**Hand-over after the visit: carriage drive for wood lathes**

The customer supplies axis drives to builders of CNC wood copying lathes. They want a servo motor with gearbox and rack pinion for the long carriage axis, ready to bolt on. They will take 5,000 a year.

**Work**
- 1.5 kW, with exactly eight motor turns to one pinion turn, as the builders' controls expect.
- Carriage rapids of 55 m/min, and 1,420 N along the rack continuously.
- 140 N m at the output for starts. Packed chips can push the pinion off the rack with 3,250 N.
- At most 0.2 mm of lost motion at the pinion's teeth with the motor held.
- 20,000 hours at rated load. The axis is level, so nothing drops when power is off.

**Fits to**
- Rack: module 1.5, right-hand helix of 19°31'42". Its middle runs 33.5 mm in front of the bracket's face.
- Bracket: 90 mm square opening, four M8 threads at 124 x 47 mm. The fitter needs 15 mm of adjustment along the 47 mm direction to set the mesh.
- Drive: three-phase 220 V, 6 A rated, 18 A peak. It reads a 5 V, 2,500-line encoder with commutation signals.
- Cables: size 28 aviation plugs, 4-pin and 15-pin, coming from below.
- Spare motors are swapped without opening the gears, on the usual 130 face: 110 mm pilot, four 9 mm holes on a 145 mm circle, keyed shaft 22 x 57 mm.

**Room and surroundings**
- From the pinion's axis: 80 mm upward and to each side, 125 mm downward with the sockets capped.
- From the bracket's face: 340 mm behind, 85 mm in front.
- At most 14 kg. Fine wood dust, IP65.

We are a motor and gearbox works, and we have no machine for grinding gear teeth.

---

## From carriage to motor shaft

The rack's transverse pitch is π x 1.5 / cos 19.53° = 5.0 mm, so a 40-tooth pinion moves the carriage 200 mm a turn. A motor at 2,500 rpm behind 8:1 turns it at 312.5 rpm, which is 62.5 m/min. A 32-tooth pinion would give 50 m/min and miss the target.

At 2,500 rpm, 6 N m is 1.57 kW. With 97% assumed for the gears, the output has 6 x 8 x 0.97 = 46.6 N m, or 1,460 N at the 31.8 mm pitch radius. The 18 N m peak gives 140 N m. The rack then pushes with 4.4 kN along its length, 1.7 kN apart and 1.56 kN of thrust.

## Choices weighed

| Question | Taken | Rejected | Why it loses |
|---|---|---|---|
| Gear layout | one coaxial planetary stage | one parallel-shaft pair | 12 and 96 teeth of module 0.8 offset the motor by 43 mm; its 65 mm half-width then reaches 108 mm, past the 80 allowed upward and sideways; turned downward, the capped sockets reach 155 mm |
| Motor joint | clamping hub with its own bearing and seal | sun gear on the motor shaft | each motor swap pulls the sun out and opens the grease space |
| Output bearings | two tapered rollers, 25 x 47 x 15 | ball bearings of the same bore and outside | about 6.5 kN static rating against a 10.2 kN load |
| Motor housing | extrusion | die casting | 1.5° of draft over 102 mm leaves 2.7 mm a side to bore away at one end |

## Eight to one inside an 86 mm barrel

Sun 12, planets 36 and ring 84 teeth give 1 + 84/12 = 8 exactly. The sum of 96 divides by three, so three planets space evenly. At module 0.8 they orbit at 19.2 mm, with 3.3 mm between neighbouring tips. Each mesh carries 18 / (3 x 0.0048) = 1,250 N at peak.

Without a tooth grinder, sun and planets are hobbed, case-hardened and polished. Each gear of the stage is thinned by 0.03 mm to take up errors and growth in the quench. Two meshes of 0.06 mm let the carrier move 0.06 mm at the planet pins. Needle play adds up to 0.023 mm. At the pinion that is 0.083 x 31.8 / 19.2 = 0.14 mm.

The ring gear is also the middle of the casing. Three 5 mm dowels and four M5 screws tie it to both castings. Gear and motor reactions together are 144 N m, or 1.25 kN a dowel if the dowels take it alone.

## Holding a pinion out in front

The rack's position puts the teeth beyond the bracket, so the outer bearing sits partly in a 57 mm snout that passes through the opening. The bearings' load centres are 28 mm apart and the teeth overhang by 28 mm. The outer bearing therefore carries about twice the tooth force, plus the thrust's tilting: 10.2 kN at peak against a static rating of 32 kN. A chosen shim sets the preload.

Carrier and output shaft are one piece. At the 20 mm shoulder, 84 N m of bending over 785 mm³ is 107 MPa, so that corner has a 0.8 mm ground fillet. The circlip groove beside the outer bearing sees about as much and has sharp corners, so shaft fatigue is to be tested. The pinion is shrunk on over retaining compound, with a key as second hold.

## The motor in a 130 mm frame

Twelve slots and ten poles allow one short coil a tooth. The stator has a 67 mm bore and is 50 mm long. Rated torque needs 6 / 0.0335 = 179 N over 10,500 mm², or 17 kPa at the air gap, which is reasonable without a fan. Wire of 1.0 mm carries 6 A at 7.6 A/mm². The gap over the taped magnets is 0.6 mm.

The housing is shrunk onto the stator by 0.1 mm. Aluminium outgrows steel by 11 x 10⁻⁶ x 118 mm a degree, so the fit is gone about 75 degrees above room temperature. Retaining compound and a 4 mm pin then hold the torque: 18 / 0.059 = 305 N, or 24 MPa if the pin takes it alone.

The front bearing is locked; the rear one floats on a wave spring. A tab in the rotor core and a flat on the shaft clock the encoder to the magnets. Slots in its spring plate trim it by 8° each way.

## Pieces and how they are made

| Pieces | Material | Process and what it asks |
|---|---|---|
| Shields, encoder cover, connector block, adapter, output housing | A380 | die-cast, then machined: draft, cored pockets, 0.5 mm of stock on turned seats |
| Motor housing | 6063-T6 | extruded and bored: fins and tie-screw channels run full length |
| Stator and rotor laminations | M400-50A | stamped; half-sheared pegs lock each pack |
| Coil formers; slot liners and wedges | PBT-GF30; PET | moulded; die-cut |
| Connection board | FR4 | etched |
| Motor shaft, clamp collar | C45 | turned; shaft ground |
| Input hub | 42CrMo4 | turned, slit, ground |
| Carrier | 42CrMo4 | forged, turned, milled, ground |
| Ring gear | 42CrMo4 | turned, broached: end registers wider than the tooth roots |
| Sun, planets | 16MnCr5 | hobbed, hardened, polished |
| Pinion | C45 | hobbed, hardened |
| Mounting plate | S235 | laser-cut, bored |
| Balance plates; spring plate; end washer; thrust washers | 5052; 301; S235; spring steel | stamped |
| Gasket; caps and access plug | NBR | die-cut; moulded |

Bearings, seals, magnets, wire, encoder, sockets, pins and screws are bought.

## Leads and dust

Three phase leads run from the connection board through a grommet to the 4-pin socket. Earth goes to a screw in the connector block, whose bare land seats on the housing. The encoder harness has 100 mm of slack, so the cover can be drawn off before it is unplugged. No cable crosses a moving joint. Lip seals close the shafts; O-rings and flat gaskets close the motor's joints.

## Building and swapping

1. Wind and varnish the stator, then shrink the housing on.
2. Build the rotor, pass it through the front shield, and add housing, rear shield and encoder.
3. Load the planets into the carrier, fit it in the output housing, set the preload and add the ring gear.
4. Fit hub, seal and collar in the adapter, grease the gears and screw the casing together.
5. Slide in the motor, tighten its flange, then the clamp screw through the side hole, and plug the hole.
6. Fit the mounting plate and shrink on the pinion.

A motor swap repeats step 5 only; the input seal keeps the gears closed.

## Against the brief

| Target | Verdict |
|---|---|
| 1.5 kW; 1,420 N continuous | 1.57 kW and 1,460 N by working, 3% over on an assumed efficiency; that and motor heating to be tested |
| Ratio 8; 55 m/min | met: exactly 8; 62.5 m/min |
| 140 N m peak | 139.7 N m by working, 0.2% short, so the winding must give 18.1 N m at 18 A; output bearings hold; motor peak, shaft fatigue and thin-cased teeth to be tested |
| 3,250 N at the pinion | outer bearing holds: about 6.5 kN, or 14.6 kN with the peak tooth force, rated 32 kN; the screws' grip in the plate's slots to be tested |
| Lost motion 0.2 mm | 0.14 mm at nominal thinning; spread of tooth thickness and run-out to be added and measured |
| 20,000 h | output bearings over 30,000 h before preload, whose share is to be worked out; teeth, planet needles, seals and grease to be tested |
| Room around the axis | met: 65 mm up, 71 mm sideways, 111.5 mm down, capped |
| Room along the axis | met: 304 mm behind, 74 mm in front |
| Mesh adjustment 15 mm | met: 28 mm slots give an M8 screw 20 mm |
| 14 kg | met: 12.3 kg, estimated |
| Rack, bracket, plugs, 130 face | met: left-hand pinion, middle 33.5 mm out, 66.7 mm across in the 90 mm opening; slots at 124 x 47 mm; size 28 sockets face down; 110 mm pilot, four 9 mm holes on 145 mm, shaft 22 x 57 mm, key left out |
| Drive | encoder fits: 5 V, 2,500 lines; winding's voltage and torque at 6 A to be measured |
| 5,000 a year | not shown: machine and assembly hours to be worked out |
| IP65 | to be tested |

Trade-offs, and what stays open:
- The short clamp should hold about 25 N m against 18, an estimate still to be tested.
- All 4 and 15 socket pins are used, so the winding has no temperature sensor and relies on the drive's thermal model. That model can't see fins packed with wood dust, under which the winding could overheat and start a fire. Before release, the winding must get a thermal switch that cuts the encoder's 5 V supply, which takes no extra pin; that the drive then trips must be tried on the customer's drive. The model still lacks this switch and its wiring.
- There is no brake, which only a level axis allows.
- Unground teeth give more play than a ground gearbox.

design.py (build123d, millimetres) builds the pieces and their assembly, and ends with product, the parts list, where each made piece names the folder of its shop programs. Its other words: bodies: what moves as one, the first standing still; joins: how the copies of a body hold; joints: a tree, each at 0 in the pose drawn; couples: gears, screws, belts and cables; cables: drawn only; order: each copy with the way it comes from, and how far; show: about six seconds of the product at work; stands: false if it is held, hung or bolted down; mounted: what a wall, door or bench holds; hosted: borne by the machine named in part_of; planet: wheels on a carrier; part_of: the larger machine; in_place: wound, tied or threaded where it sits; yearly: how many are made in a year; spec: the ratings, loads, sizes and flows of such a product; drives: what moves each axis; tools: tool points with their payload; tolerances: datums, sizes and fits that matter, by piece. Part 1 of 3:

FILE: design.py
"""1.5 kW AC servo motor, 130 frame, with an inline 8:1 planetary reducer, its mounting plate and pinion.

Round pieces are built about their own Z, which is the unit's axis and points to the encoder; their Y is up.
"""
from math import acos, atan2, cos, degrees, pi, radians, sin, sqrt, tan

from build123d import *


# ---------------------------------------------------------------- fits and allowances
STOCK = 0.5  # left on a die casting where it is machined
DRAFT, CORE_DRAFT, CAST_R, BLEND = 1.5, 3, 0.8, 0.6
SLIP, PRESS, SHRINK = 0.06, 0.02, 0.06  # off and on the shaft
REGISTER_FIT, DOWEL_FIT = 0.01, 0.01  # off the shields' spigots and both pilots, which locate; on the m6 dowels in the ring gear
STATOR_FIT = 0.1  # the housing is shrunk on over retaining compound; near 95 C the fit is gone, and the bond and the stator pin hold the stack
PINION_FIT = 0.015  # H6/n5, shrunk on over retaining compound
BEARING_FIT, CONE_FIT, OUTER_FIT, LIGHT_FIT, FLOATING_FIT = 0.01, 0.02, 0.02, 0.01, 0.02  # k5 and m5 on the shaft; N7, M7 and G6 in aluminium
TRACK_RELIEF, LEAD_ANGLE, LEAD_START = 0.1, 20, {25: 22.5, 30: 27.3}  # DIN 3760: a seal's track (h11) lies under the bearing's seat, and begins with a cone
GASKET_T, GASKET_GAP = 1.5, 1.2  # flat rubber, free and squeezed
CORD, GLAND_DEPTH, GLAND_W = 1.5, 1.2, 2.2  # O-rings and their grooves
CLEAR = {3: 3.4, 4: 4.5, 5: 5.5, 6: 6.6, 8: 9}
PITCH = {3: 0.5, 4: 0.7, 5: 0.8, 6: 1, 8: 1.25}

# ---------------------------------------------------------------- stations along the axis, from the motor's mounting face
FLANGE_T, HOUSING_L, SHIELD_T, COVER_L = 13, 102, 12, 51
X_SHIELD = FLANGE_T + HOUSING_L
X_COVER = X_SHIELD + SHIELD_T
ADAPTER_T, NECK_L, RING_L, NOSE_L, PLATE_T = 39, 30, 25, 24, 8
X_NECK = -ADAPTER_T - NECK_L
X_RING = X_NECK - RING_L
X_MOUNT = X_RING - NOSE_L
X_PLATE = X_MOUNT - PLATE_T

# ---------------------------------------------------------------- bought sizes: bore, outside, width
MAIN_BEARING, REAR_BEARING = (25, 52, 15), (20, 47, 14)  # 6205, 6204
INPUT_BEARING = (30, 47, 9)  # 6906
OUTPUT_BEARING, CUP_W, CUP_BORE, CUP_ANGLE = (25, 47, 15), 11.5, 37.5, 16  # 32005 X: C 27 kN, C0 32 kN
MOTOR_SEAL, INPUT_SEAL, OUTPUT_SEAL = (25, 40, 7), (30, 50, 7), (25, 50, 7)  # DIN 3760
NEEDLES = (10, 13, 16)  # C 7.8 kN
SHIM = (25.1, 35, 1)  # DIN 988
CLIP_25 = (23.9, 30, 1.2)  # DIN 471: groove, outside, thickness
CLIP_30 = (29, 33.6, 1.5)  # snap ring SW 30, without lugs: it turns inside the bore's circlip
CLIP_52, CLIP_47, CLIP_40 = (55, 46, 2), (49.5, 41.5, 1.75), (42.5, 34.5, 1.75)  # DIN 472: groove, inside, thickness
CLIP_PLAY = 0.1
WASHER_T, LOCK_8, LOCK_6 = 1.6, (8.2, 12.6, 2.1), (6.2, 9.4, 1.6)  # spring washers GB 93

# ---------------------------------------------------------------- motor: 130 frame, pilot 110, four 9 on 145, shaft 22 x 57
FRAME, FRAME_R = 130, 10
PILOT_D, PILOT_H, BOLT_PCD = 110, 5, 145
SHAFT_D, SHAFT_OUT = 22, 57
KEY_W, KEY_DEPTH = 6, 3.5  # DIN 6885
LOBE_W, WAIST_R = 85, 64
FIN_PITCH, GROOVE_W, FIRST_GROOVE, GROOVES, ROOT_R, DEEPEST, SHALLOW = 4.8, 2.8, 4.1, 8, 63, 11, 2
FLUTES, FLUTE_R = (53, 57, 61), 1.1
PAD_HALF = 22  # plain band under the connector block
TIE = (58.5, 36)
TIE_SEAT_D, TIE_SEAT = 10, 5.5
TIE_CHANNEL = 6  # left as extruded
REGISTER_D, REGISTER_L, SPIGOT_H, SPIGOT_BORE, EXTRUDED_BORE = 120, 6, 5, 114, 116
WEB_T, RIB_T, RIBS = 4, 3, 8
X_FRONT_BEARING, X_REAR_BEARING, FRONT_BOSS, REAR_BOSS = 6, 107, (62, 26), (57, -10)
SPRING_GAP, WAVE_T = 2, 0.5
CORNER_CORE, LOBE_CORE, BOX_CORE, CORE_PIN_D = (57, 57), (50.5, 38), 14.5, 3.5  # pins in the thick places of the castings

# stator and rotor: 12 slots, 10 poles
X_STACK, SHEET, SHEETS = 30, 0.5, 100
STACK_L = SHEET * SHEETS
STATOR_D, STATOR_BORE, TEETH, TOOTH_W = 118, 67, 12, 9
SLOT_TOP, SLOT_BOTTOM, SLOT_MOUTH, SLOT_R = 35.2, 52, 3, 1
PEG_D, PEG_R, PEGS = 3, 55.5, 3
INTERLOCK_D, INTERLOCK_H, INTERLOCKS = 2, 0.25, 6
STATOR_PIN_D, STATOR_PIN_L, X_STATOR_PIN, STATOR_NOTCH_R = 4, 8, 77.5, 56.5
FORMER_T, FORMER_H, FORMER_D, FORMER_WALL = 2, 12, 114, (53.2, 55.2)
LINER_T, WEDGE_T, WEDGE_W = 0.25, 0.8, 8.8
COIL_IN, COIL_OUT, COIL_GAP, WIRE_D, LEAD_AT = 37, 49.7, 0.5, 1, (46, 4)
BOARD_D, BOARD_BORE, BOARD_T, LEAD_HOLE = 110, 72, 1.6, 1.3
PHASE_R, PHASE_ANGLES, PHASE_HOLE = 40, (258, 270, 282), 1.9
X_BOARD = X_STACK + STACK_L + FORMER_H
CORE_D, CORE_BORE, POLES, MAGNET_T, MAGNET_ARC, MAGNET_ROWS, TAPE_T = 58, 32, 10, 3.5, 30, 2, 0.4
NIB, AIR_HOLE_D, AIR_HOLE_R = (1, 2.8), 7, 22.5
BALANCE_D, BALANCE_T, BALANCE_HOLE = 64, 3, 3
TAB_W, TAB_DEPTH = 4, 2

# encoder and its cover
COVER_D, COVER_END_D, COVER_BORE, COVER_END_T = 76.5, 74, 70, 4
COVER_FLANGE, COVER_LOBE, COVER_FLANGE_T, COVER_WAIST = 82, 54, 9, 40
COVER_RIB_T, COVER_RIB_END, COVER_RIBS, COVER_PAD = 2.8, 39, (-24.7, -19.5, -14, 13.5), 17
COVER_SCREW = (35.5, 23)
BOX_W, BOX_END, BOX_FACE, BOX_MIDDLE = 39, 41.5, 55, 22
ENCODER_D, ENCODER_L, ENCODER_BORE, ENCODER_HOLES = 48, 33, 9, 19
POST_R, SPRING_PLATE_T, SPACER_T = 29, 0.3, 1
X_POSTS = X_COVER + SPIGOT_H
X_SPRING = X_POSTS + SPRING_PLATE_T
X_ENCODER = X_SPRING + SPACER_T
X_HUB_SEAT, X_SHAFT_END, ENCODER_HUB_L = 133, 155, 27
X_FLAT, FLAT_UP, TRIM = 140, 4, 8  # the flat clocks the encoder to the magnets, and its slots trim it by so many degrees each way
ARM_W, ARM_OUT, BRACE_W, BRACE_RING, LUG_W = 1, 22, 4, (16, 28), 7

# connectors: size 28 aviation sockets, flange 38, four M3 on a 30 square
SOCKET_W, SOCKET_T, SOCKET_HOLES, SOCKET_D, SOCKET_H, SOCKET_TAIL = 38, 3.5, 30, 30, 20, 7
CAP_D, CAP_LIP_D, CAP_FROM, CAP_TOP, STRAP_W, STRAP_T, STRAP_BOW = 34.5, 37, 6, 22.5, 9, 1.2, 25
X_BLOCK, BLOCK_W, BLOCK_H = 92, 40.5, 22.8
BLOCK_FLOOR, LAND_W = 4, 34.5  # the bare land seats on the housing inside the gasket, and earths it
WINDOW_AT, WINDOW_D, GROMMET_D = 9, 14.5, 12
BLOCK_SCREWS, EARTH_AT, EARTH_H, EARTH_TURN = [(side * 11.5, -3) for side in (-1, 1)], -10, 7, 55
POWER_PINS = [(0, -5.5), (-5.5, 0), (0, 5.5), (5.5, 0)]  # 1 earth, 2 U, 3 V, 4 W
BLOCK_BASE = FRAME / 2
AXIS_Z = BLOCK_BASE + BLOCK_H + GASKET_GAP + CAP_TOP

# ---------------------------------------------------------------- reducer: round output face of the 80 frame, pilot 60, four M6 on 70, shaft 20
BARREL_D, NECK_D, CORNER_D, SIDE_DRAFT = 86, 92, 165, 0.8
ADAPTER_FLOOR, CASE_SEAT, CASE_PCD, DOWEL_D, DOWEL_L, DOWEL_ANGLES = -34, -34.5, 77, 5, 35, (45, 135, 225)
CASE_SPIGOT_D, CASE_SPIGOT_H, RING_REGISTER = 69, 2.5, 3.5
X_PLUG, PLUG_UP, PLUG_HOLE, PLUG_SEAT_D, PLUG_SEAT = -27, 14, 19, 21.5, 2
PANEL_H, PANEL_SPAN, PANEL_L, PANEL_R = 0.2, (-3, 49), 38.4, 3  # the seam of the die's insert round the plug
NOTCH_W, NOTCH_L, NOTCH_DEPTH = 8, 5, 4
OUT_PILOT_D, OUT_PCD, OUT_D, OUT_L, OUT_FILLET = 60, 70, 20, 39, 0.8
# The shaft runs in two tapered roller bearings, back to back and preloaded; the outer one lies in a snout, close to the pinion.
# At 140 N m it takes 10 kN; at rated torque and speed the pair lasts over 30,000 h
X_INNER_CONE, CUP_GAP, CUP_SHOULDER_D, SNOUT_D = -100, 5, 42, 57
X_OUTER_CONE = X_INNER_CONE - 2 * OUTPUT_BEARING[2] - CUP_GAP
X_OUTPUT_SEAL = X_OUTER_CONE - 3 - OUTPUT_SEAL[2]
X_SNOUT = X_OUTPUT_SEAL - 0.5
MODULE, SUN_Z, PLANET_Z, RING_Z, SHIFT, PLANETS = 0.8, 12, 36, 84, 0.3, 3
BACKLASH = 0.03
RATIO = 1 + RING_Z / SUN_Z
ORBIT = MODULE * (SUN_Z + PLANET_Z) / 2
X_PLANET, PLANET_W, THRUST_T, THRUST_D, THRUST_SUNK, END_PLAY = -90.5, 18, 0.8, 18, 0.6, 0.2
WINDOW_W, WINDOW_R, WINDOW_LEAD = 35, 3.2, 1
WINDOW_L = PLANET_W + 2 * (THRUST_T - THRUST_SUNK) + END_PLAY
X_WINDOW = X_PLANET + (PLANET_W - WINDOW_L) / 2
CAGE_D, X_CAGE, X_CAGE_END, CAGE_ROOM_D = 62, -98, -62, 65
X_SUN, SUN_W, SUN_NECK_D, SUN_SHANK_D, X_HUB, X_SUN_END = -91, 19, 8, 9, -67.5, -59
X_INPUT_BEARING, X_INPUT_SEAL = -58, -44.5
COLLAR_D, COLLAR_BORE, COLLAR_W, SLIT_W, CLAMP_UP, CLAMP_SEAT, CLAMP_SEAT_D = 50, 26, 14, 1.5, 18.5, 7, 11
COLLAR_FLAT, COLLAR_FLAT_AT = 3, -70  # balances the slit and the screw's seat
X_COLLAR = X_PLUG - COLLAR_W / 2
X_OUT_SHOULDER = X_SNOUT - 3
X_TIP = X_OUT_SHOULDER - OUT_L
OUT_KEY_L, MOTOR_KEY_L, X_MOTOR_KEY = 32, 40, -32
X_OUT_KEY = X_TIP + 2.5 + OUT_KEY_L / 2

# mounting plate and rack pinion
PLATE_W, PLATE_H, PLATE_SCREWS, SLOT_L = 142, 84, (124, 47), 28
PINION_M, PINION_Z, PINION_HELIX = 1.5, 40, -19.53  # left hand, for the stock right-hand rack of 19 deg 31 min 42 s; 200 mm a turn
PINION_W, PINION_L, PINION_HUB_D, PINION_BACKLASH = 22, 40, 40, 0.04  # teeth toward the bearing
PINION_R = PINION_M * PINION_Z / cos(radians(PINION_HELIX)) / 2
X_PINION, X_MESH = X_OUT_SHOULDER - PINION_L, X_OUT_SHOULDER - PINION_W / 2
END_WASHER_D, END_WASHER_T = 28, 4


# ---------------------------------------------------------------- sketches and patterns
def polar(r, angle):
    return r * cos(radians(angle)), r * sin(radians(angle))


def pinwheel(x, y):
    return [(x, y), (-y, x), (-x, -y), (y, -x)]


BOLTS = pinwheel(*polar(BOLT_PCD / 2, 45))
TIES = pinwheel(*TIE)
COVER_SCREWS = pinwheel(*COVER_SCREW)
CASE_SCREWS = pinwheel(CASE_PCD / 2, 0)
OUT_SCREWS = pinwheel(*polar(OUT_PCD / 2, 45))
SOCKET_SCREWS = pinwheel(SOCKET_HOLES / 2, SOCKET_HOLES / 2)
POSTS = [(POST_R, 0), (-POST_R, 0)]
ENCODER_SCREWS = [(0, ENCODER_HOLES), (0, -ENCODER_HOLES)]
DOWELS = [polar(CASE_PCD / 2, a) for a in DOWEL_ANGLES]
PLANET_ANGLES = [360 * k / PLANETS for k in range(PLANETS)]
PLANET_PINS = [polar(ORBIT, a) for a in PLANET_ANGLES]
TOOTH_ANGLES = [360 * k / TEETH for k in range(TEETH)]
SLOT_SCREWS = [(i * PLATE_SCREWS[0] / 2, j * PLATE_SCREWS[1] / 2) for i in (-1, 1) for j in (-1, 1)]
UP, DOWN = (Align.CENTER, Align.CENTER, Align.MIN), (Align.CENTER, Align.CENTER, Align.MAX)


def stepped(start, steps, side=1, edge=0.5):
    """Points (radius, z) of a turned surface from its steps (diameter, end): side 1 a shaft, -1 a bore. Outside corners are chamfered."""
    points = []
    for k, (d, end) in enumerate(steps):
        for z, way, other in ((start, 1, k - 1), (end, -1, k + 1)):
            rise = side * (d - steps[other][0]) / 2 if 0 <= other < len(steps) else 1e3
            c = min(edge, 0.6 * rise, 0.4 * (end - start))
            points += [(d / 2 - side * c, z), (d / 2, z + way * c)][::way] if c and rise > TRACK_RELIEF else [(d / 2, z)]
        start = end
    return points


def led_in(points, seal, way):
    """A shaft's points with the cone that opens a lip seal in place of the chamfer of its track; the seal slides on toward way."""
    r, start = (seal[0] - TRACK_RELIEF) / 2, LEAD_START[seal[0]] / 2
    points = points[::way]
    k = next(k for k, p in enumerate(points) if p[0] == r)
    z = points[k - 1][1]
    return (points[:k - 1] + [(start, z), (r, z + way * (r - start) / tan(radians(LEAD_ANGLE)))] + points[k + 1:])[::way]


def section(outside, inside=None):
    """The half section between two lines of points (radius, z), or between one and the axis."""
    inside = inside or [(0, outside[0][1]), (0, outside[-1][1])]
    with BuildSketch(Plane.XZ) as half:
        with BuildLine():
            Polyline(*outside, *inside[::-1], close=True)
        make_face()
    return half.sketch


def band(d1, d2, z, width):
    """The half section of a plain ring or groove."""
    return section([(max(d1, d2) / 2, z), (max(d1, d2) / 2, z + width)], [(min(d1, d2) / 2, z), (min(d1, d2) / 2, z + width)])


def spigot(d, shoulder, end, play=SLIP):
    """Points of a turned spigot that slips into a bore of d, from its shoulder to its chamfered end."""
    r, way = (d - play) / 2, 1 if end > shoulder else -1
    return [(r, shoulder), (r, end - 0.5 * way), (r - 0.5, end)]


def around(points):
    """All that lies outside a turned surface."""
    return section([(FRAME, points[0][1]), (FRAME, points[-1][1])], points)


def leaning(r, z0, z1, angle):
    """A drafted wall: radius r at z0, growing by the angle on the way to z1."""
    return [(r, z0), (r + abs(z1 - z0) * tan(radians(angle)), z1)]


def blind(d, thread):
    """Depth of the tap drill for a full thread of that length."""
    return thread + 3 * PITCH[d]


def bore_of(d, depth, drill=None, drilled=None):
    """A blind hole down from z = 0, with the 140 degree point of its drill; a tapped one shows its major diameter."""
    drill, drilled = drill or d, drilled or depth
    wall = [(d / 2, 0), (d / 2, -depth)] + ([(drill / 2, -depth), (drill / 2, -drilled)] if drilled > depth else [])
    with BuildPart() as hole:
        revolve(section(wall, [(0, 0), (0, -drilled - drill / 2 * tan(radians(20)))]), Axis.Z)
    return hole.part


def tapped(d, thread):
    return bore_of(d, thread, d - PITCH[d], blind(d, thread))


def gear_outline(module, teeth, shift=0, backlash=BACKLASH, tip=1, root=1.25, helix=0, turn=0):
    """Involute teeth of 20 degrees, the first on X."""
    slant = cos(radians(helix))
    pitch, slope = module * teeth / slant / 2, tan(radians(20)) / slant
    base, outer, inner = pitch / sqrt(1 + slope**2), pitch + module * (tip + shift), pitch - module * (root - shift)

    def roll(r):
        a = acos(min(base / r, 1))
        return tan(a) - a

    def half(r):
        return degrees((pi / 2 + 2 * shift * tan(radians(20))) / teeth - backlash / pitch / 2 + roll(pitch) - roll(r))

    foot = max(base, inner)
    radii = [foot + (outer - foot) * (k / 4) ** 1.5 for k in range(5)]
    with BuildSketch() as gear:
        with BuildLine():
            for k in range(teeth):
                a, step = turn + 360 * k / teeth, 360 / teeth
                for side in (-1, 1):
                    Spline(*[polar(r, a + side * half(r)) for r in radii])
                    if foot > inner:
                        Line(polar(inner, a + side * half(foot)), polar(foot, a + side * half(foot)))
                ThreePointArc(*[polar(outer, a + side * half(outer)) for side in (-1, 0, 1)])
                ThreePointArc(polar(inner, a + half(foot)), polar(inner, a + step / 2), polar(inner, a + step - half(foot)))
        make_face()
    return gear.sketch


def lobed(across, width, waist, corner, z=0):
    """Four lobes on a round waist: the outline of housing and rear shield."""
    with BuildSketch(Plane.XY.offset(z)) as outline:
        RectangleRounded(across, width, corner)
        RectangleRounded(width, across, corner)
        Circle(waist)
    return outline.sketch


def spokes(inner, outer, z, turn=0):
    with BuildSketch(Plane.XY.offset(z)) as ribs:
        with PolarLocations((inner + outer) / 2, RIBS, turn):
            Rectangle(outer - inner, RIB_T + 1)
    return ribs.sketch


def lead_room(plane):
    """The room behind a socket, clear of its four screws."""
    with BuildSketch(plane) as room:
        Rectangle(33, 22)
        Rectangle(22, 33)
        fillet(room.vertices(), 2.2)
    return room.sketch


def cored(d, z0, z1):
    """A tapered core pin that enters at z0."""
    with BuildPart() as pin:
        revolve(section(leaning(d / 2, z0, z1, -2)), Axis.Z)
    return pin.part


def pockets(outline, inner, ribs, bosses, z0, z1, corner=1.5, draft=2):
    """Cores that keep a casting's walls even: what is left of the outline outside a circle, a cross of ribs and round bosses (place, radius), from z0 to its floor at z1."""
    with BuildSketch() as middles:
        add(outline)
        offset(amount=-corner, kind=Kind.INTERSECTION)
        Circle(inner + corner, mode=Mode.SUBTRACT)
        if ribs:
            Rectangle(2 * FRAME, ribs + 2 * corner, mode=Mode.SUBTRACT)
            Rectangle(ribs + 2 * corner, 2 * FRAME, mode=Mode.SUBTRACT)
        for place, radius in bosses:
            with Locations(place):
                Circle(radius + corner, mode=Mode.SUBTRACT)
    cores = []
    for middle in middles.faces().filter_by(lambda face: face.area > 5):
        mouth = Pos(0, 0, z0) * Face(middle.outer_wire().offset_2d(corner))
        with BuildPart() as core:
            extrude(mouth if mouth.normal_at().Z * (z1 - z0) > 0 else -mouth, abs(z1 - z0), taper=draft)
            fillet(core.edges().filter_by_position(Axis.Z, z1 - 0.01, z1 + 0.01), CAST_R)
        cores.append(core.part)
    return cores


def disc(r):
    with BuildSketch() as outline:
        Circle(r)
    return outline.sketch


def rims(part, z):
    """The round edges that lie at height z."""
    return part.edges().filter_by(GeomType.CIRCLE).filter_by_position(Axis.Z, z, z).filter_by(lambda e: e.is_closed)


def inside_corners(part):
    """The sharp hollow edges, which a casting has rounded."""
    sides = {}
    for face in part.faces():
        for edge in face.edges():
            sides.setdefault(edge, []).append(face)
    corners = []
    for edge, faces in sides.items():
        if len(faces) == 2 and edge.length > 0.01:
            a, b = (face.normal_at(edge @ 0.5) for face in faces)
            if a.dot(b) < 0.9 and a.cross(b).dot(edge % 0.5) < 0:
                corners.append(edge)
    return corners


# ---------------------------------------------------------------- motor: castings and housing
FRONT_BORE = [(MOTOR_SEAL[1], MOTOR_SEAL[2] - PILOT_H + 0.5), (36, X_FRONT_BEARING - 1), (45, X_FRONT_BEARING), (MAIN_BEARING[1] - OUTER_FIT, FRONT_BOSS[1])]
FRONT_CLIP_GROOVE = (CLIP_52[0], X_FRONT_BEARING + MAIN_BEARING[2], CLIP_52[2] + CLIP_PLAY)
FRONT_GLAND = (REGISTER_D - 2 * GLAND_DEPTH, FLANGE_T + 1.5, GLAND_W)


def front_shield_casting():
    back, floor = FLANGE_T + STOCK, WEB_T - 1
    with BuildSketch() as inside:
        Rectangle(FRAME - 5, FRAME - 5)
        Circle(BOLT_PCD / 2 + 4, mode=Mode.INTERSECT)
    cores = pockets(inside.sketch, 59.5, 22, [(p, 7.2) for p in BOLTS] + [(p, 4.8) for p in TIES], -STOCK, back - 4.5, 1.5)
    with BuildPart() as shield:
        with BuildSketch(Plane.XY.offset(back)):
            RectangleRounded(FRAME, FRAME, FRAME_R)
        extrude(amount=-back - STOCK, taper=DRAFT)
        revolve(section(leaning(PILOT_D / 2 + STOCK, -PILOT_H, 0, DRAFT)), Axis.Z)
        revolve(section(leaning(REGISTER_D / 2 + STOCK, FLANGE_T + SPIGOT_H, back, DRAFT)), Axis.Z)
        # dished on both sides to an even web, ribbed inside, corners cored from the mounting face
        revolve(section(leaning(51, -PILOT_H, -1, -15), leaning(25, -PILOT_H, -1, 15)), Axis.Z, mode=Mode.SUBTRACT)
        revolve(section(leaning(SPIGOT_BORE / 2, FLANGE_T + SPIGOT_H, floor, -2)), Axis.Z, mode=Mode.SUBTRACT)
        revolve(section(leaning(FRONT_BOSS[0] / 2, FRONT_BOSS[1], floor, 2)), Axis.Z)
        fillet(rims(shield, -1) + rims(shield, floor), 1.5)
        extrude(spokes(28, 58, floor - 1), 10, taper=CORE_DRAFT)
        revolve(section([*leaning(MOTOR_SEAL[1] / 2 - STOCK, -PILOT_H, 2, -2), *leaning(17.3, 2, 6.5, 2), *leaning(MAIN_BEARING[1] / 2 - STOCK, FRONT_BOSS[1], 6.5, -DRAFT)[::-1]]), Axis.Z, mode=Mode.SUBTRACT)
        add(cores, mode=Mode.SUBTRACT)
        for places, d, end in ((BOLTS, CLEAR[8] - STOCK, back), (TIES, 3.8, back), (pinwheel(*CORNER_CORE), CORE_PIN_D, back - WEB_T)):
            with Locations(*places):
                add(cored(d, -STOCK, end), mode=Mode.SUBTRACT)
        fillet(inside_corners(shield.part), BLEND)
    return shield.part


def make_front_shield():
    with BuildPart() as shield:
        add(front_shield_casting())
        revolve(around(spigot(PILOT_D, 0, -PILOT_H, REGISTER_FIT)), Axis.Z, mode=Mode.SUBTRACT)
        revolve(around(spigot(REGISTER_D, FLANGE_T, FLANGE_T + SPIGOT_H, REGISTER_FIT)), Axis.Z, mode=Mode.SUBTRACT)
        revolve(band(FRAME, *FRONT_GLAND), Axis.Z, mode=Mode.SUBTRACT)
        revolve(section(stepped(-PILOT_H, FRONT_BORE, -1)), Axis.Z, mode=Mode.SUBTRACT)
        revolve(band(0, *FRONT_CLIP_GROOVE), Axis.Z, mode=Mode.SUBTRACT)
        with Locations(*BOLTS):
            Hole(CLEAR[8] / 2)
        with Locations(*TIES):
            Hole(5 / 2)
    return shield.part


def housing_profile():
    """The extrusion: eight fins each side of a centre band, shallow grooves over the tie screws, fluted corners."""
    with BuildSketch() as profile:
        add(lobed(FRAME, LOBE_W, WAIST_R, 1))
        grooves = []
        for face in (0, 90, 180, 270):
            for at in [side * (FIRST_GROOVE + k * FIN_PITCH) for side in (-1, 1) for k in range(GROOVES)]:
                if face == 270 and abs(at) < PAD_HALF:
                    continue
                root = FRAME / 2 - SHALLOW if abs(at - TIE[1]) < FIN_PITCH else max(sqrt(ROOT_R**2 - (abs(at) - GROOVE_W / 2) ** 2), FRAME / 2 - DEEPEST)
                grooves.append(Rot(0, 0, face) * Pos(root + FRAME / 8, at))
        with Locations(*grooves):
            SlotOverall(FRAME / 4, GROOVE_W, mode=Mode.SUBTRACT)
        tips = [v for v in profile.vertices() if abs(max(abs(v.X), abs(v.Y)) - FRAME / 2) < 1e-4 and min(abs(v.X), abs(v.Y)) < LOBE_W / 2 - 2]
        fillet(tips, 0.5)
        with Locations(*[p for r in FLUTES for side in (-1, 1) for p in pinwheel(r, side * (LOBE_W / 2 + 0.3))]):
            Circle(FLUTE_R, mode=Mode.SUBTRACT)
        with Locations(*TIES):
            Circle(TIE_CHANNEL / 2, mode=Mode.SUBTRACT)
        Circle(EXTRUDED_BORE / 2, mode=Mode.SUBTRACT)
    return profile.sketch


HOUSING_BORE = [(REGISTER_D, REGISTER_L), (STATOR_D, X_STACK + STACK_L - FLANGE_T), (EXTRUDED_BORE, HOUSING_L - REGISTER_L), (REGISTER_D, HOUSING_L)]
HOUSING_LEAD, HOUSING_PIN = X_BLOCK + WINDOW_AT - FLANGE_T, X_STATOR_PIN - FLANGE_T
HOUSING_TAPS = [(x, X_BLOCK + z - FLANGE_T) for x, z in BLOCK_SCREWS]


def make_housing():
    with BuildPart() as housing:
        extrude(housing_profile(), HOUSING_L, dir=(0, 0, 1))
        revolve(section(stepped(0, HOUSING_BORE, -1)), Axis.Z, mode=Mode.SUBTRACT)
        with BuildSketch(Plane.XZ):  # leads, stator pin and block screws, all under the block
            with Locations((0, HOUSING_PIN)):
                Circle((STATOR_PIN_D - PRESS) / 2)
            with Locations((0, HOUSING_LEAD)):
                Circle(GROMMET_D / 2)
            with Locations(*HOUSING_TAPS):
                Circle(4 / 2)
        extrude(amount=FRAME, mode=Mode.SUBTRACT)
    return housing.part


REAR_FLOOR = X_REAR_BEARING + REAR_BEARING[2] + SPRING_GAP - X_SHIELD
REAR_BORE = [(REAR_BEARING[1] + FLOATING_FIT, REAR_FLOOR), (16, SHIELD_T)]
REAR_GLAND = (REGISTER_D - 2 * GLAND_DEPTH, -1.5 - GLAND_W, GLAND_W)
COVER_GLAND = (COVER_BORE - 2 * GLAND_DEPTH, SHIELD_T + 1.5, GLAND_W)
CREEP_GLAND = (REAR_BORE[0][0] + 2 * GLAND_DEPTH, X_REAR_BEARING - X_SHIELD + 2, GLAND_W)  # its O-ring keeps the floating ring from creeping round
COVER_THREAD, POST_THREAD = 10.5, 6.5


def rear_shield_casting():
    top = SHIELD_T + SPIGOT_H
    with BuildSketch() as inside:
        Rectangle(FRAME - 4, LOBE_W - 5)
        Rectangle(LOBE_W - 5, FRAME - 4)
    cores = pockets(inside.sketch, REGISTER_D / 2 + 1.4, 24, [(p, 7.5) for p in TIES], -STOCK, REAR_FLOOR, 1.4)
    with BuildPart() as shield:
        extrude(lobed(FRAME, LOBE_W, WAIST_R + 0.5, 1.5, -STOCK), SHIELD_T + STOCK, taper=DRAFT, dir=(0, 0, 1))
        chamfer(shield.faces().sort_by(Axis.Z)[-1].edges(), 0.6)
        # spigots, bearing boss, ribs and screw bosses
        revolve(section(leaning(REGISTER_D / 2 + STOCK, -SPIGOT_H, -STOCK, DRAFT)), Axis.Z)
        revolve(section(leaning(SPIGOT_BORE / 2, -SPIGOT_H, REAR_FLOOR, -2)), Axis.Z, mode=Mode.SUBTRACT)
        revolve(section(leaning(REAR_BOSS[0] / 2, REAR_BOSS[1], REAR_FLOOR, 2)), Axis.Z)
        fillet(rims(shield, REAR_FLOOR), 1.5)
        extrude(spokes(26, 58, REAR_FLOOR + 1, degrees(atan2(*COVER_SCREW[::-1]))), 8, dir=(0, 0, -1), taper=CORE_DRAFT)
        add(cores, mode=Mode.SUBTRACT)
        with Locations(*TIES):
            add(cored(CLEAR[5] - STOCK, SHIELD_T, -STOCK), mode=Mode.SUBTRACT)
        with Locations(*pinwheel(*LOBE_CORE)):
            add(cored(CORE_PIN_D, -STOCK, REAR_FLOOR), mode=Mode.SUBTRACT)
        with Locations(*[(x, y, REAR_FLOOR) for x, y in COVER_SCREWS]):
            Cone(4.2, 4.8, 11, align=DOWN)
        revolve(section(leaning(COVER_BORE / 2 + STOCK, top, SHIELD_T, DRAFT), leaning(COVER_BORE / 2 - WEB_T, top, SHIELD_T, -5)), Axis.Z)
        with Locations(*[(x, y, SHIELD_T) for x, y in POSTS]):
            Cone(4.2, 3.8, SPIGOT_H, align=UP)
        revolve(section([*leaning(REAR_BEARING[1] / 2 - STOCK, REAR_BOSS[1], REAR_FLOOR - STOCK, -DRAFT), *leaning(7.6, REAR_FLOOR - STOCK, SHIELD_T, -CORE_DRAFT)]), Axis.Z, mode=Mode.SUBTRACT)
        fillet(inside_corners(shield.part), BLEND)
    return shield.part


def make_rear_shield():
    top = SHIELD_T + SPIGOT_H
    with BuildPart() as shield:
        add(rear_shield_casting())
        revolve(around(spigot(REGISTER_D, 0, -SPIGOT_H, REGISTER_FIT)), Axis.Z, mode=Mode.SUBTRACT)
        revolve(around(spigot(COVER_BORE, SHIELD_T, top)), Axis.Z, mode=Mode.SUBTRACT)
        revolve(band(FRAME, *REAR_GLAND), Axis.Z, mode=Mode.SUBTRACT)
        revolve(band(FRAME, *COVER_GLAND), Axis.Z, mode=Mode.SUBTRACT)
        revolve(section(stepped(REAR_BOSS[1], REAR_BORE, -1)[:-2] + [(REAR_BORE[1][0] / 2, SHIELD_T)]), Axis.Z, mode=Mode.SUBTRACT)
        revolve(band(0, *CREEP_GLAND), Axis.Z, mode=Mode.SUBTRACT)
        with Locations(*[(x, y, SHIELD_T) for x, y in TIES]):
            CounterBoreHole(CLEAR[5] / 2, TIE_SEAT_D / 2, TIE_SEAT)
        with Locations(*[(x, y, SHIELD_T) for x, y in COVER_SCREWS]):
            add(tapped(4, COVER_THREAD), mode=Mode.SUBTRACT)
        with Locations(*[(x, y, top) for x, y in POSTS]):
            add(tapped(3, POST_THREAD), mode=Mode.SUBTRACT)
    return shield.part


BOX_PLANE = Plane((0, -BOX_FACE, BOX_MIDDLE), x_dir=(1, 0, 0), z_dir=(0, -1, 0))
SOCKET_THREAD = 7


def cover_room():
    with BuildPart() as room:
        revolve(section(leaning(COVER_BORE / 2 - STOCK, 0, COVER_L - COVER_END_T, -DRAFT)), Axis.Z)
        fillet(room.edges().sort_by(Axis.Z)[-1], 2)
    return room.part


def cover_window():
    with BuildPart() as window:
        extrude(lead_room(BOX_PLANE), -28, taper=2)
    return window.part


def cover_casting():
    proud, foot = 1.2, 21
    with BuildPart() as cover:
        Cone(COVER_D / 2, COVER_END_D / 2, COVER_L, align=UP)
        fillet(cover.edges().sort_by(Axis.Z)[-1], 1)
        with BuildSketch():
            RectangleRounded(COVER_FLANGE + 2 * proud, COVER_LOBE, 2)
            with Locations((0, proud / 2)):
                RectangleRounded(COVER_LOBE, COVER_FLANGE + proud, 2)
            Circle(COVER_WAIST)
        extrude(amount=COVER_FLANGE_T, taper=1)
        for face in (0, 90, 180, 270):
            tip = COVER_FLANGE / 2 - 1 + proud * (face != 270)
            with BuildSketch(Plane.XY.offset(COVER_FLANGE_T - 1)):
                with Locations(*[Rot(0, 0, face) * Pos((tip + foot) / 2, at) for at in (COVER_RIBS if face != 270 else COVER_RIBS[:1])]):
                    SlotOverall(tip - foot, COVER_RIB_T)
                if face != 270:
                    with Locations(Rot(0, 0, face) * Pos((tip + foot) / 2, 0)):
                        RectangleRounded(tip - foot, COVER_PAD, 1.2)
            extrude(amount=COVER_RIB_END - COVER_FLANGE_T + 1, taper=1)
        with BuildSketch():
            with Locations((0, -BOX_FACE + 10)):
                Rectangle(BOX_W, 40)
        extrude(amount=BOX_END, taper=1)
        split(bisect_by=BOX_PLANE, keep=Keep.BOTTOM)
        add(cover_room(), mode=Mode.SUBTRACT)
        with Locations(*[(side * BOX_CORE, -COVER_WAIST) for side in (-1, 1)]):
            add(cored(4.5, 0, 6), mode=Mode.SUBTRACT)
        revolve(section(leaning(COVER_END_D / 2 - 4, COVER_L, COVER_L - 1, -30)), Axis.Z, mode=Mode.SUBTRACT)  # inside the end rim
        add(cover_window(), mode=Mode.SUBTRACT)
        fillet(inside_corners(cover.part), BLEND)
        for face in (0, 90, 180):  # flange, ribs and pad end in one drafted face
            split(bisect_by=Plane((*polar(COVER_FLANGE / 2, face), 0), z_dir=(*polar(1, face), tan(radians(1)))), keep=Keep.BOTTOM)
    return cover.part


COVER_REGISTER = stepped(0, [(COVER_BORE, SPIGOT_H + 0.5), (60, COVER_L)], -1)[:3]


def make_encoder_cover():
    with BuildPart() as cover:
        add(cover_casting())
        revolve(section(COVER_REGISTER), Axis.Z, mode=Mode.SUBTRACT)
        with Locations(*[(x, y, COVER_FLANGE_T) for x, y in COVER_SCREWS]):
            Hole(CLEAR[4] / 2, COVER_FLANGE_T)
        with Locations(*[BOX_PLANE.location * Pos(p) for p in SOCKET_SCREWS]):
            add(tapped(3, SOCKET_THREAD), mode=Mode.SUBTRACT)
    return cover.part


def block_casting():
    with BuildPart() as block:
        with BuildSketch(Plane.XY.offset(GASKET_GAP)):
            RectangleRounded(BLOCK_W, BLOCK_W, 2.5)
        extrude(amount=BLOCK_H - GASKET_GAP, taper=1.2)
        fillet(block.faces().sort_by(Axis.Z)[-1].edges(), 0.6)
        with BuildSketch(Plane.XY.offset(GASKET_GAP)):
            RectangleRounded(LAND_W, LAND_W, 2)
        extrude(amount=-GASKET_GAP, taper=CORE_DRAFT)
        extrude(lead_room(Plane.XY.offset(BLOCK_H)), BLOCK_FLOOR - BLOCK_H, taper=2.2, mode=Mode.SUBTRACT)
        with Locations((0, EARTH_AT, BLOCK_FLOOR)):
            Cone(4.3, 4, EARTH_H - BLOCK_FLOOR, align=UP)
        with Locations((0, WINDOW_AT - 0.5)):
            Cone(WINDOW_D / 2 - 0.2, WINDOW_D / 2, BLOCK_FLOOR, align=UP, mode=Mode.SUBTRACT)
        with Locations(*pinwheel(BOX_CORE, BOX_CORE)):
            add(cored(3, 0, 8), mode=Mode.SUBTRACT)
        fillet(inside_corners(block.part), BLEND)
    return block.part


def make_connector_block():
    with BuildPart() as block:
        add(block_casting())
        with Locations(*BLOCK_SCREWS):
            Hole(CLEAR[4] / 2)
        with Locations((0, EARTH_AT)):
            Hole(4 / 2)
        with Locations(*[(x, y, BLOCK_H) for x, y in SOCKET_SCREWS]):
            add(tapped(3, SOCKET_THREAD), mode=Mode.SUBTRACT)
    return block.part


def make_block_gasket():
    with BuildPart() as gasket:
        with BuildSketch():
            RectangleRounded(BLOCK_W, BLOCK_W, 2.5)
            RectangleRounded(LAND_W + 1, LAND_W + 1, 2.5, mode=Mode.SUBTRACT)
        extrude(amount=GASKET_T)
    return gasket.part


CAP_BORE = SOCKET_D - 0.4


def make_dust_cap():
    """Cap, tether and the socket's gasket in one moulding."""
    with BuildPart() as cap:
        with BuildSketch():
            RectangleRounded(SOCKET_W, SOCKET_W, 4)
            Circle(CAP_BORE / 2, mode=Mode.SUBTRACT)
            with Locations(*SOCKET_SCREWS):
                Circle(CLEAR[3] / 2, mode=Mode.SUBTRACT)
        extrude(amount=-GASKET_T)
        lip = CAP_TOP - 2
        revolve(section([(CAP_D / 2, CAP_FROM), (CAP_D / 2 - 0.3, lip), (CAP_LIP_D / 2, lip), (CAP_LIP_D / 2, CAP_TOP)], [(CAP_BORE / 2, CAP_FROM), (CAP_BORE / 2, SOCKET_H), (0, SOCKET_H), (0, CAP_TOP)]), Axis.Z)
        with BuildSketch(Plane.XZ):
            with BuildLine():
                edge, middle = -SOCKET_W / 2 + 1.5, (CAP_TOP - GASKET_T) / 2
                outer = Spline((edge, -GASKET_T), (-STRAP_BOW, middle), (edge, CAP_TOP), tangents=((-1, 0.1), (1, 0.1)))
                inner = Spline((edge, STRAP_T - GASKET_T), (STRAP_T - STRAP_BOW, middle), (edge, CAP_TOP - STRAP_T), tangents=((-1, 0.1), (1, 0.1)))
                Line(outer @ 0, inner @ 0)
                Line(outer @ 1, inner @ 1)
            make_face()
        extrude(amount=STRAP_W / 2, both=True)
    return cap.part


# ---------------------------------------------------------------- motor: stator
HALF_PITCH = radians(180 / TEETH)


def slot_half(v, inset=0):
    """Half the width of a slot at v from the axis."""
    return v * tan(HALF_PITCH) - (TOOTH_W / 2 + inset) / cos(HALF_PITCH)


SLOT = [(STATOR_BORE / 2 - 1.5, SLOT_MOUTH / 2), (SLOT_TOP, SLOT_MOUTH / 2), (SLOT_TOP, slot_half(SLOT_TOP)), (SLOT_BOTTOM, slot_half(SLOT_BOTTOM))]
PEG_PLACES = [polar(PEG_R, 360 * k / PEGS) for k in range(PEGS)]
STATOR_LOCKS = [polar(PEG_R, 180 / TEETH + 360 * k / INTERLOCKS) for k in range(INTERLOCKS)]
STATOR_NOTCH, STATOR_NOTCH_AT = (STATOR_PIN_D + 0.1, 3.2, 0.3), (0, -STATOR_NOTCH_R - 1.6)


def interlocked(outline, places):
    """A lamination with half-sheared pegs. Each is driven into the pit of the sheet before, so that the die gives out a finished pack."""
    with BuildPart() as sheet:
        extrude(outline, SHEET)
        with Locations(*[(x, y, SHEET) for x, y in places]):
            Cylinder((INTERLOCK_D + PRESS) / 2, INTERLOCK_H, align=UP)
        with Locations(*places):
            Cylinder(INTERLOCK_D / 2, INTERLOCK_H, align=UP, mode=Mode.SUBTRACT)
    return sheet.part


def slots():
    with BuildSketch() as one:
        Polygon(*[(v, -t) for v, t in SLOT], *SLOT[::-1], align=None)
        fillet(one.vertices().group_by(Axis.X)[-1], SLOT_R)
    with BuildSketch() as ring:
        with PolarLocations(0, TEETH, 180 / TEETH):
            add(one.sketch)
    return ring.sketch


def make_stator_lamination():
    with BuildPart() as lamination:
        with BuildSketch(mode=Mode.PRIVATE) as outline:
            Circle((STATOR_D + STATOR_FIT) / 2)
            Circle(STATOR_BORE / 2, mode=Mode.SUBTRACT)
            add(slots(), mode=Mode.SUBTRACT)
            with Locations(*PEG_PLACES):
                Circle(PEG_D / 2, mode=Mode.SUBTRACT)
            with Locations(STATOR_NOTCH_AT):
                RectangleRounded(*STATOR_NOTCH, mode=Mode.SUBTRACT)
        add(interlocked(outline.sketch, STATOR_LOCKS))
    return lamination.part


def make_coil_former():
    with BuildPart() as former:
        with BuildSketch():
            Circle(FORMER_D / 2)
            Circle(STATOR_BORE / 2 + 0.2, mode=Mode.SUBTRACT)
            add(slots(), mode=Mode.SUBTRACT)
        extrude(amount=FORMER_T)
        revolve(section(leaning(FORMER_WALL[1], FORMER_T, FORMER_H, -1), leaning(FORMER_WALL[0], FORMER_T, FORMER_H, 1)), Axis.Z)
        with BuildSketch(Plane.XY.offset(FORMER_T)):
            with PolarLocations(COIL_IN - 1.2, TEETH):
                Rectangle(2, TOOTH_W - 0.6)
        extrude(amount=FORMER_H - FORMER_T, taper=1)
        with Locations(*PEG_PLACES):
            Cone(PEG_D / 2 - 0.2, PEG_D / 2 - 0.1, 3, align=DOWN)
        with Locations(*STATOR_LOCKS):  # room for the last sheet's pegs
            Cone(INTERLOCK_D / 2 + 0.3, INTERLOCK_D / 2 + 0.2, 2 * INTERLOCK_H, align=UP, mode=Mode.SUBTRACT)
    return former.part


LINER_L = STACK_L + 2 * FORMER_T


def make_slot_liner():
    with BuildPart() as liner:
        with BuildSketch():
            for inset, top, mode in ((0, SLOT_TOP + 0.2, Mode.ADD), (LINER_T, SLOT_TOP, Mode.SUBTRACT)):
                add(liner_outline(inset, top), mode=mode)
        extrude(amount=LINER_L)
    return liner.part


def liner_outline(inset, top):
    with BuildSketch() as outline:
        bottom = SLOT_BOTTOM - inset
        Polygon((top, -slot_half(top, inset)), (bottom, -slot_half(bottom, inset)), (bottom, slot_half(bottom, inset)), (top, slot_half(top, inset)), align=None)
        fillet(outline.vertices().group_by(Axis.X)[-1], SLOT_R - inset)
    return outline.sketch


def make_slot_wedge():
    with BuildPart() as wedge:
        with BuildSketch():
            RectangleRounded(WEDGE_W, LINER_L, 1)
        extrude(amount=WEDGE_T)
    return wedge.part


def make_coil():
    """42 turns round one tooth, which lies along X, with both ends led up to the board."""
    with BuildPart() as coil:
        for u in (COIL_IN, COIL_OUT):
            build = u * tan(HALF_PITCH) - COIL_GAP - TOOTH_W / 2 - LINER_T
            with BuildSketch(Plane.YZ.offset(u)):
                RectangleRounded(TOOTH_W + 2 * (LINER_T + build), LINER_L + 2 * build, build)
        loft(ruled=True)
        Box(STATOR_D, TOOTH_W + 2 * LINER_T, LINER_L, mode=Mode.SUBTRACT)
        with Locations(*[(LEAD_AT[0], side * LEAD_AT[1], LINER_L / 2 + 1) for side in (-1, 1)]):
            Cylinder(WIRE_D / 2, FORMER_H - FORMER_T + BOARD_T, align=UP)
    return coil.part


COIL_PADS = [(Rot(0, 0, a) * Pos(LEAD_AT[0], side * LEAD_AT[1])).position for a in TOOTH_ANGLES for side in (-1, 1)]
PHASE_PADS = [polar(PHASE_R, a) for a in PHASE_ANGLES]


def make_connection_board():
    with BuildPart() as board:
        with BuildSketch():
            Circle(BOARD_D / 2)
            Circle(BOARD_BORE / 2, mode=Mode.SUBTRACT)
            with Locations(*COIL_PADS):
                Circle(LEAD_HOLE / 2, mode=Mode.SUBTRACT)
            with Locations(*PHASE_PADS):
                Circle(PHASE_HOLE / 2, mode=Mode.SUBTRACT)
        extrude(amount=BOARD_T)
    return board.part


# ---------------------------------------------------------------- motor: rotor
SHAFT_STEPS = [
    (SHAFT_D - 0.02, -PILOT_H - 3),
    (MOTOR_SEAL[0] - TRACK_RELIEF, X_FRONT_BEARING - CLIP_25[2] / 2),
    (MAIN_BEARING[0] + BEARING_FIT, X_FRONT_BEARING + MAIN_BEARING[2]),
    (31, X_STACK - BALANCE_T - 3),
    (38, X_STACK - BALANCE_T),
    (CORE_BORE + SHRINK, X_STACK + STACK_L + BALANCE_T + 1),
    (26, X_REAR_BEARING),
    (REAR_BEARING[0] + BEARING_FIT, X_REAR_BEARING + REAR_BEARING[2] + 0.5),
    (13, X_HUB_SEAT),
    (ENCODER_BORE - 0.02, X_SHAFT_END),
]
SHAFT_GROOVE = (CLIP_25[0], X_FRONT_BEARING - CLIP_25[2] - CLIP_PLAY, CLIP_25[2] + CLIP_PLAY)
SHAFT_OUTSIDE = led_in(stepped(-SHAFT_OUT, SHAFT_STEPS), MOTOR_SEAL, 1)
SHAFT_THREAD, TIP_THREAD = 9, 14
TAB_WAY_L, X_TAB_WAY = STACK_L + 10, X_STACK + STACK_L / 2 + 2.5


def keyway(d, z, length, width=KEY_W, depth=KEY_DEPTH):
    """The outline of a keyway, on its floor, on top of a shaft."""
    with BuildSketch(Plane((0, d / 2 - depth, z), x_dir=(0, 0, 1), z_dir=(0, 1, 0))) as outline:
        SlotOverall(length, width)
    return outline.sketch


def make_motor_shaft():
    with BuildPart() as shaft:
        revolve(section(SHAFT_OUTSIDE), Axis.Z)
        revolve(band(FRAME, *SHAFT_GROOVE), Axis.Z, mode=Mode.SUBTRACT)
        extrude(keyway(SHAFT_D, X_MOTOR_KEY, MOTOR_KEY_L), KEY_W, mode=Mode.SUBTRACT)  # left empty in a clamping hub
        extrude(keyway(CORE_BORE, X_TAB_WAY, TAB_WAY_L, TAB_W, TAB_DEPTH), TAB_W, mode=Mode.SUBTRACT)  # clocks the core, in line with the encoder's flat
        with Locations((0, FLAT_UP, X_FLAT)):
            Box(ENCODER_BORE, ENCODER_BORE, X_SHAFT_END - X_FLAT, align=(Align.CENTER, Align.MIN, Align.MIN), mode=Mode.SUBTRACT)
        with Locations((0, 0, X_SHAFT_END)):
            add(tapped(4, SHAFT_THREAD), mode=Mode.SUBTRACT)
        with Locations(Pos(0, 0, -SHAFT_OUT) * Rot(180, 0, 0)):
            add(tapped(6, TIP_THREAD), mode=Mode.SUBTRACT)
    return shaft.part


AIR_HOLES = [polar(AIR_HOLE_R, 720 * k / POLES) for k in range(POLES // 2)]
ROTOR_LOCKS = [(-x, -y) for x, y in AIR_HOLES]


def core_bore():
    """The rotor's bore, with the tab that runs in the shaft's keyway."""
    with BuildSketch() as bore:
        Circle(CORE_BORE / 2)
        with Locations((0, CORE_BORE / 2)):
            RectangleRounded(TAB_W - 0.1, 2 * (TAB_DEPTH - 0.3), 0.3, mode=Mode.SUBTRACT)
    return bore.sketch


def make_rotor_lamination():
    with BuildPart() as lamination:
        with BuildSketch(mode=Mode.PRIVATE) as outline:
            Circle(CORE_D / 2)
            with PolarLocations(CORE_D / 2, POLES):
                Rectangle(2 * NIB[0], NIB[1])
            add(core_bore(), mode=Mode.SUBTRACT)
            with Locations(*AIR_HOLES):
                Circle(AIR_HOLE_D / 2, mode=Mode.SUBTRACT)
        add(interlocked(outline.sketch, ROTOR_LOCKS))
    return lamination.part


def make_balance_plate():
    with BuildPart() as plate:
        with BuildSketch():
            Circle(BALANCE_D / 2)
            Circle(CORE_BORE / 2, mode=Mode.SUBTRACT)
            with Locations(*ROTOR_LOCKS):  # room for the last sheet's pegs, and for balancing putty
                Circle(BALANCE_HOLE / 2, mode=Mode.SUBTRACT)
        extrude(amount=BALANCE_T)
    return plate.part


def make_magnet():
    with BuildPart() as magnet:
        revolve(band(CORE_D, CORE_D + 2 * MAGNET_T, 0, STACK_L / MAGNET_ROWS), Axis.Z, MAGNET_ARC)
    return magnet.part

def make_spring_plate():
    """A frame of eight thin arms on a stiff cross: the arms bend when the shaft runs out, and are only pulled when the encoder tries to turn."""
    corners = [(i * ARM_OUT, j * ENCODER_HOLES) for i in (-1, 1) for j in (-1, 1)]
    with BuildPart() as plate:
        with BuildSketch() as outline:
            Rectangle(2 * ARM_OUT + ARM_W, 2 * ENCODER_HOLES + ARM_W)
            Rectangle(2 * ARM_OUT - ARM_W, 2 * ENCODER_HOLES - ARM_W, mode=Mode.SUBTRACT)
            for corner in corners[2:]:
                Rectangle(2 * Vector(corner).length, BRACE_W, rotation=degrees(atan2(*corner[::-1])))
            Rectangle(2 * ARM_OUT + ARM_W, 2 * ENCODER_HOLES + ARM_W, mode=Mode.INTERSECT)
            Circle(BRACE_RING[1] / 2)
            with Locations(*ENCODER_SCREWS):
                Circle(LUG_W / 2)
            for turn in (0, 180):
                with Locations(polar((ARM_OUT + POST_R) / 2, turn)):
                    Rectangle(POST_R - ARM_OUT, LUG_W - 2)
                add(trim_slot(turn, LUG_W))
            fillet(outline.vertices().filter_by(lambda v: sharp(outline.sketch, v)), 0.5)
            Circle(BRACE_RING[0] / 2, mode=Mode.SUBTRACT)
            with Locations(*ENCODER_SCREWS):
                Circle(CLEAR[3] / 2, mode=Mode.SUBTRACT)
            for turn in (0, 180):
                add(trim_slot(turn, CLEAR[3]), mode=Mode.SUBTRACT)
        extrude(amount=SPRING_PLATE_T)
    return plate.part


def trim_slot(turn, width):
    with BuildSketch() as slot:
        SlotArc(Edge.make_three_point_arc(*[polar(POST_R, turn + a) for a in (-TRIM, 0, TRIM)]), width)
    return slot.sketch


def sharp(outline, vertex):
    """Whether two edges of a sketch meet there at an angle."""
    ways = [edge % end for edge in outline.edges() for end in (0, 1) if (edge @ end - vertex.center()).length < 1e-6]
    return abs(ways[0].dot(ways[1])) < 0.99


# ---------------------------------------------------------------- reducer: casing
X_SPIGOT, X_SEAL_BOSS = X_NECK - CASE_SPIGOT_H, X_INPUT_SEAL + INPUT_SEAL[2] + 0.5
X_CAGE_ROOM = X_CAGE_END + 1
ADAPTER_BORE = [(43, X_INPUT_BEARING), (INPUT_BEARING[1] - LIGHT_FIT, X_INPUT_SEAL), (INPUT_SEAL[1], X_SEAL_BOSS)]
ADAPTER_SEATS = [(ADAPTER_BORE[0][0] / 2, X_CAGE_ROOM - 0.5)] + stepped(X_CAGE_ROOM, ADAPTER_BORE, -1)[2:]
ADAPTER_GROOVE = (CLIP_47[0], X_INPUT_BEARING + INPUT_BEARING[2], CLIP_47[2] + CLIP_PLAY)
RECESS_DEPTH, BOLT_THREAD, DOWEL_DEPTH, BAY = PILOT_H + 1, 16, 6, 26
DOWEL_HOLE = DOWEL_D + 0.02
PLUG_PLANE = Plane((-FRAME / 2, PLUG_UP, X_PLUG), x_dir=(0, 1, 0), z_dir=(-1, 0, 0))


def cut_square(inset, z=0):
    with BuildSketch(Plane.XY.offset(z)) as outline:
        Rectangle(FRAME - 2 * inset, FRAME - 2 * inset)
        Circle(CORNER_D / 2 - inset, mode=Mode.INTERSECT)
    return outline.sketch


def adapter_casting():
    # cored from both faces
    screws = [(p, 5.5) for p in CASE_SCREWS]
    cores = pockets(cut_square(4.5), PILOT_D / 2 + 3, 2 * BAY + 7, [(p, 7.5) for p in BOLTS], STOCK, ADAPTER_FLOOR, 2.5, 1.5)
    cores += pockets(disc(40), 29, 4, screws, ADAPTER_FLOOR, X_INPUT_BEARING - 1, 2.5)
    cores += pockets(disc(40.6), 36.6, 0, screws + [(p, 4.5) for p in DOWELS], X_NECK - STOCK, X_NECK + 5, 1.4)
    with BuildPart() as room:
        with BuildSketch(Plane.XY.offset(STOCK)) as mouth:
            Circle(PILOT_D / 2 - STOCK)
            Rectangle(FRAME - 11, 2 * BAY)
            Rectangle(2 * BAY, FRAME - 11)
            fillet(mouth.vertices(), 3)
        extrude(amount=ADAPTER_FLOOR - STOCK, taper=DRAFT)
    with BuildPart() as adapter:
        extrude(cut_square(0, STOCK), -ADAPTER_T - STOCK, taper=SIDE_DRAFT)
        chamfer(adapter.faces().sort_by(Axis.Z)[0].edges(), 1)
        revolve(section([(BARREL_D / 2, X_NECK - STOCK), (NECK_D / 2, -ADAPTER_T - 2), (NECK_D / 2 + 2, -ADAPTER_T)]), Axis.Z)
        revolve(section(leaning(CASE_SPIGOT_D / 2 + STOCK, X_SPIGOT - STOCK, X_NECK, DRAFT)), Axis.Z)
        # room for the clamp, stepped bore and pockets
        add(room.part, mode=Mode.SUBTRACT)
        bore = [*leaning(27, ADAPTER_FLOOR, X_SEAL_BOSS, -10), *leaning(INPUT_SEAL[1] / 2 - STOCK, X_SEAL_BOSS, X_INPUT_SEAL + STOCK, -2), *leaning(INPUT_BEARING[1] / 2 - STOCK, X_INPUT_SEAL + STOCK, X_INPUT_BEARING + STOCK, -2)]
        bore += [*leaning(21, X_INPUT_BEARING + STOCK, X_CAGE_ROOM, -2), *leaning(CAGE_ROOM_D / 2, X_SPIGOT - STOCK, X_CAGE_ROOM, -2)[::-1]]
        revolve(section(bore), Axis.Z, mode=Mode.SUBTRACT)
        add(cores, mode=Mode.SUBTRACT)
        for places, d, z0, z1 in ((BOLTS, 6.2, STOCK, -BOLT_THREAD - 4), (BOLTS, 8, -ADAPTER_T, -BOLT_THREAD - 9), (CASE_SCREWS, 5, ADAPTER_FLOOR, X_NECK + 19), (CASE_SCREWS, 5, X_NECK - STOCK, X_NECK + 17)):
            with Locations(*places):
                add(cored(d, z0, z1), mode=Mode.SUBTRACT)
        fillet(inside_corners(adapter.part), BLEND)
        with BuildSketch(Plane((-FRAME / 2, 0, STOCK), x_dir=(0, 1, 0), z_dir=(-cos(radians(SIDE_DRAFT)), 0, -sin(radians(SIDE_DRAFT))))) as panel:
            with Locations((sum(PANEL_SPAN) / 2, PANEL_L / 2)):
                Rectangle(PANEL_SPAN[1] - PANEL_SPAN[0], PANEL_L)
            fillet(panel.vertices().group_by(Axis.Y)[-1], PANEL_R)
        extrude(amount=PANEL_H, both=True)
    return adapter.part


def make_adapter():
    with BuildPart() as adapter:
        add(adapter_casting())
        split(bisect_by=Plane.XY, keep=Keep.BOTTOM)
        split(bisect_by=Plane.XY.offset(X_SPIGOT), keep=Keep.TOP)
        revolve(section([(PILOT_D / 2, -RECESS_DEPTH)] + stepped(-RECESS_DEPTH, [(PILOT_D, 0)], -1)[2:]), Axis.Z, mode=Mode.SUBTRACT)
        revolve(around(spigot(CASE_SPIGOT_D, X_NECK, X_SPIGOT)), Axis.Z, mode=Mode.SUBTRACT)
        revolve(section(ADAPTER_SEATS), Axis.Z, mode=Mode.SUBTRACT)
        revolve(band(0, *ADAPTER_GROOVE), Axis.Z, mode=Mode.SUBTRACT)
        with Locations(*BOLTS):
            add(tapped(8, BOLT_THREAD), mode=Mode.SUBTRACT)
        with Locations(*[(x, y, ADAPTER_FLOOR) for x, y in CASE_SCREWS]):
            CounterBoreHole(CLEAR[5] / 2, TIE_SEAT_D / 2, ADAPTER_FLOOR - CASE_SEAT)
        with Locations(*[(x, y, X_NECK) for x, y in DOWELS]):
            Cylinder(DOWEL_HOLE / 2, DOWEL_DEPTH, align=UP, mode=Mode.SUBTRACT)
        with Locations(PLUG_PLANE):
            CounterBoreHole(PLUG_HOLE / 2, PLUG_SEAT_D / 2, PLUG_SEAT, 20)
    return adapter.part


def make_access_plug():
    with BuildPart() as plug:
        head, stem = PLUG_SEAT_D / 2 - 0.5, PLUG_HOLE / 2 + 0.2
        with BuildSketch(Plane.XZ):
            with BuildLine():
                Polyline((head, 1), (head, 0), (stem, 0), (stem, -4.4), (stem + 0.3, -4.8), (stem - 0.8, -6.5), (stem - 2, -6.5), (stem - 2.2, 0), (0, 0), (0, 2.6))  # barb behind the wall
                TangentArc((0, 2.6), (head, 1), tangent=(1, 0))
            make_face()
        revolve(axis=Axis.Z)
    return plug.part


RING_TIP = 0.8  # shortened, to clear the planets' roots
RING_BORE = [(CASE_SPIGOT_D, RING_REGISTER), (MODULE * (RING_Z - 2 * (RING_TIP + SHIFT)), RING_L - RING_REGISTER), (CASE_SPIGOT_D, RING_L)]
RING_OUTSIDE = stepped(0, [(BARREL_D, RING_L)], edge=0.3)


def ring_spaces():
    return gear_outline(MODULE, RING_Z, -SHIFT, -BACKLASH, tip=1.25, root=RING_TIP, turn=180 / RING_Z)


def make_ring_gear():
    with BuildPart() as ring:
        revolve(section(RING_OUTSIDE, stepped(0, [RING_BORE[0], (60, RING_BORE[1][1]), RING_BORE[2]], -1, 0.3)), Axis.Z)
        extrude(ring_spaces(), RING_L, dir=(0, 0, 1), mode=Mode.SUBTRACT)
        with Locations(*CASE_SCREWS):
            Hole(CLEAR[5] / 2)
        with Locations(*DOWELS):
            Hole((DOWEL_D - DOWEL_FIT) / 2)
    return ring.part


NOSE_END, SNOUT_END, NOSE_RECESS = NOSE_L + CASE_SPIGOT_H, X_SNOUT - X_MOUNT, X_CAGE - X_MOUNT - 1
CUP_SEATS = (X_OUTER_CONE + OUTPUT_BEARING[2] - X_MOUNT, X_INNER_CONE - OUTPUT_BEARING[2] - X_MOUNT)
NOSE_BORE = [
    (OUTPUT_SEAL[1], X_OUTPUT_SEAL + OUTPUT_SEAL[2] - X_MOUNT),
    (OUTPUT_BEARING[1] - OUTER_FIT, CUP_SEATS[0]),
    (CUP_SHOULDER_D, CUP_SEATS[1]),
    (OUTPUT_BEARING[1] - OUTER_FIT, NOSE_RECESS),
    (CAGE_ROOM_D, NOSE_END),
]
OUT_THREAD, CASE_THREAD = 12.5, 12
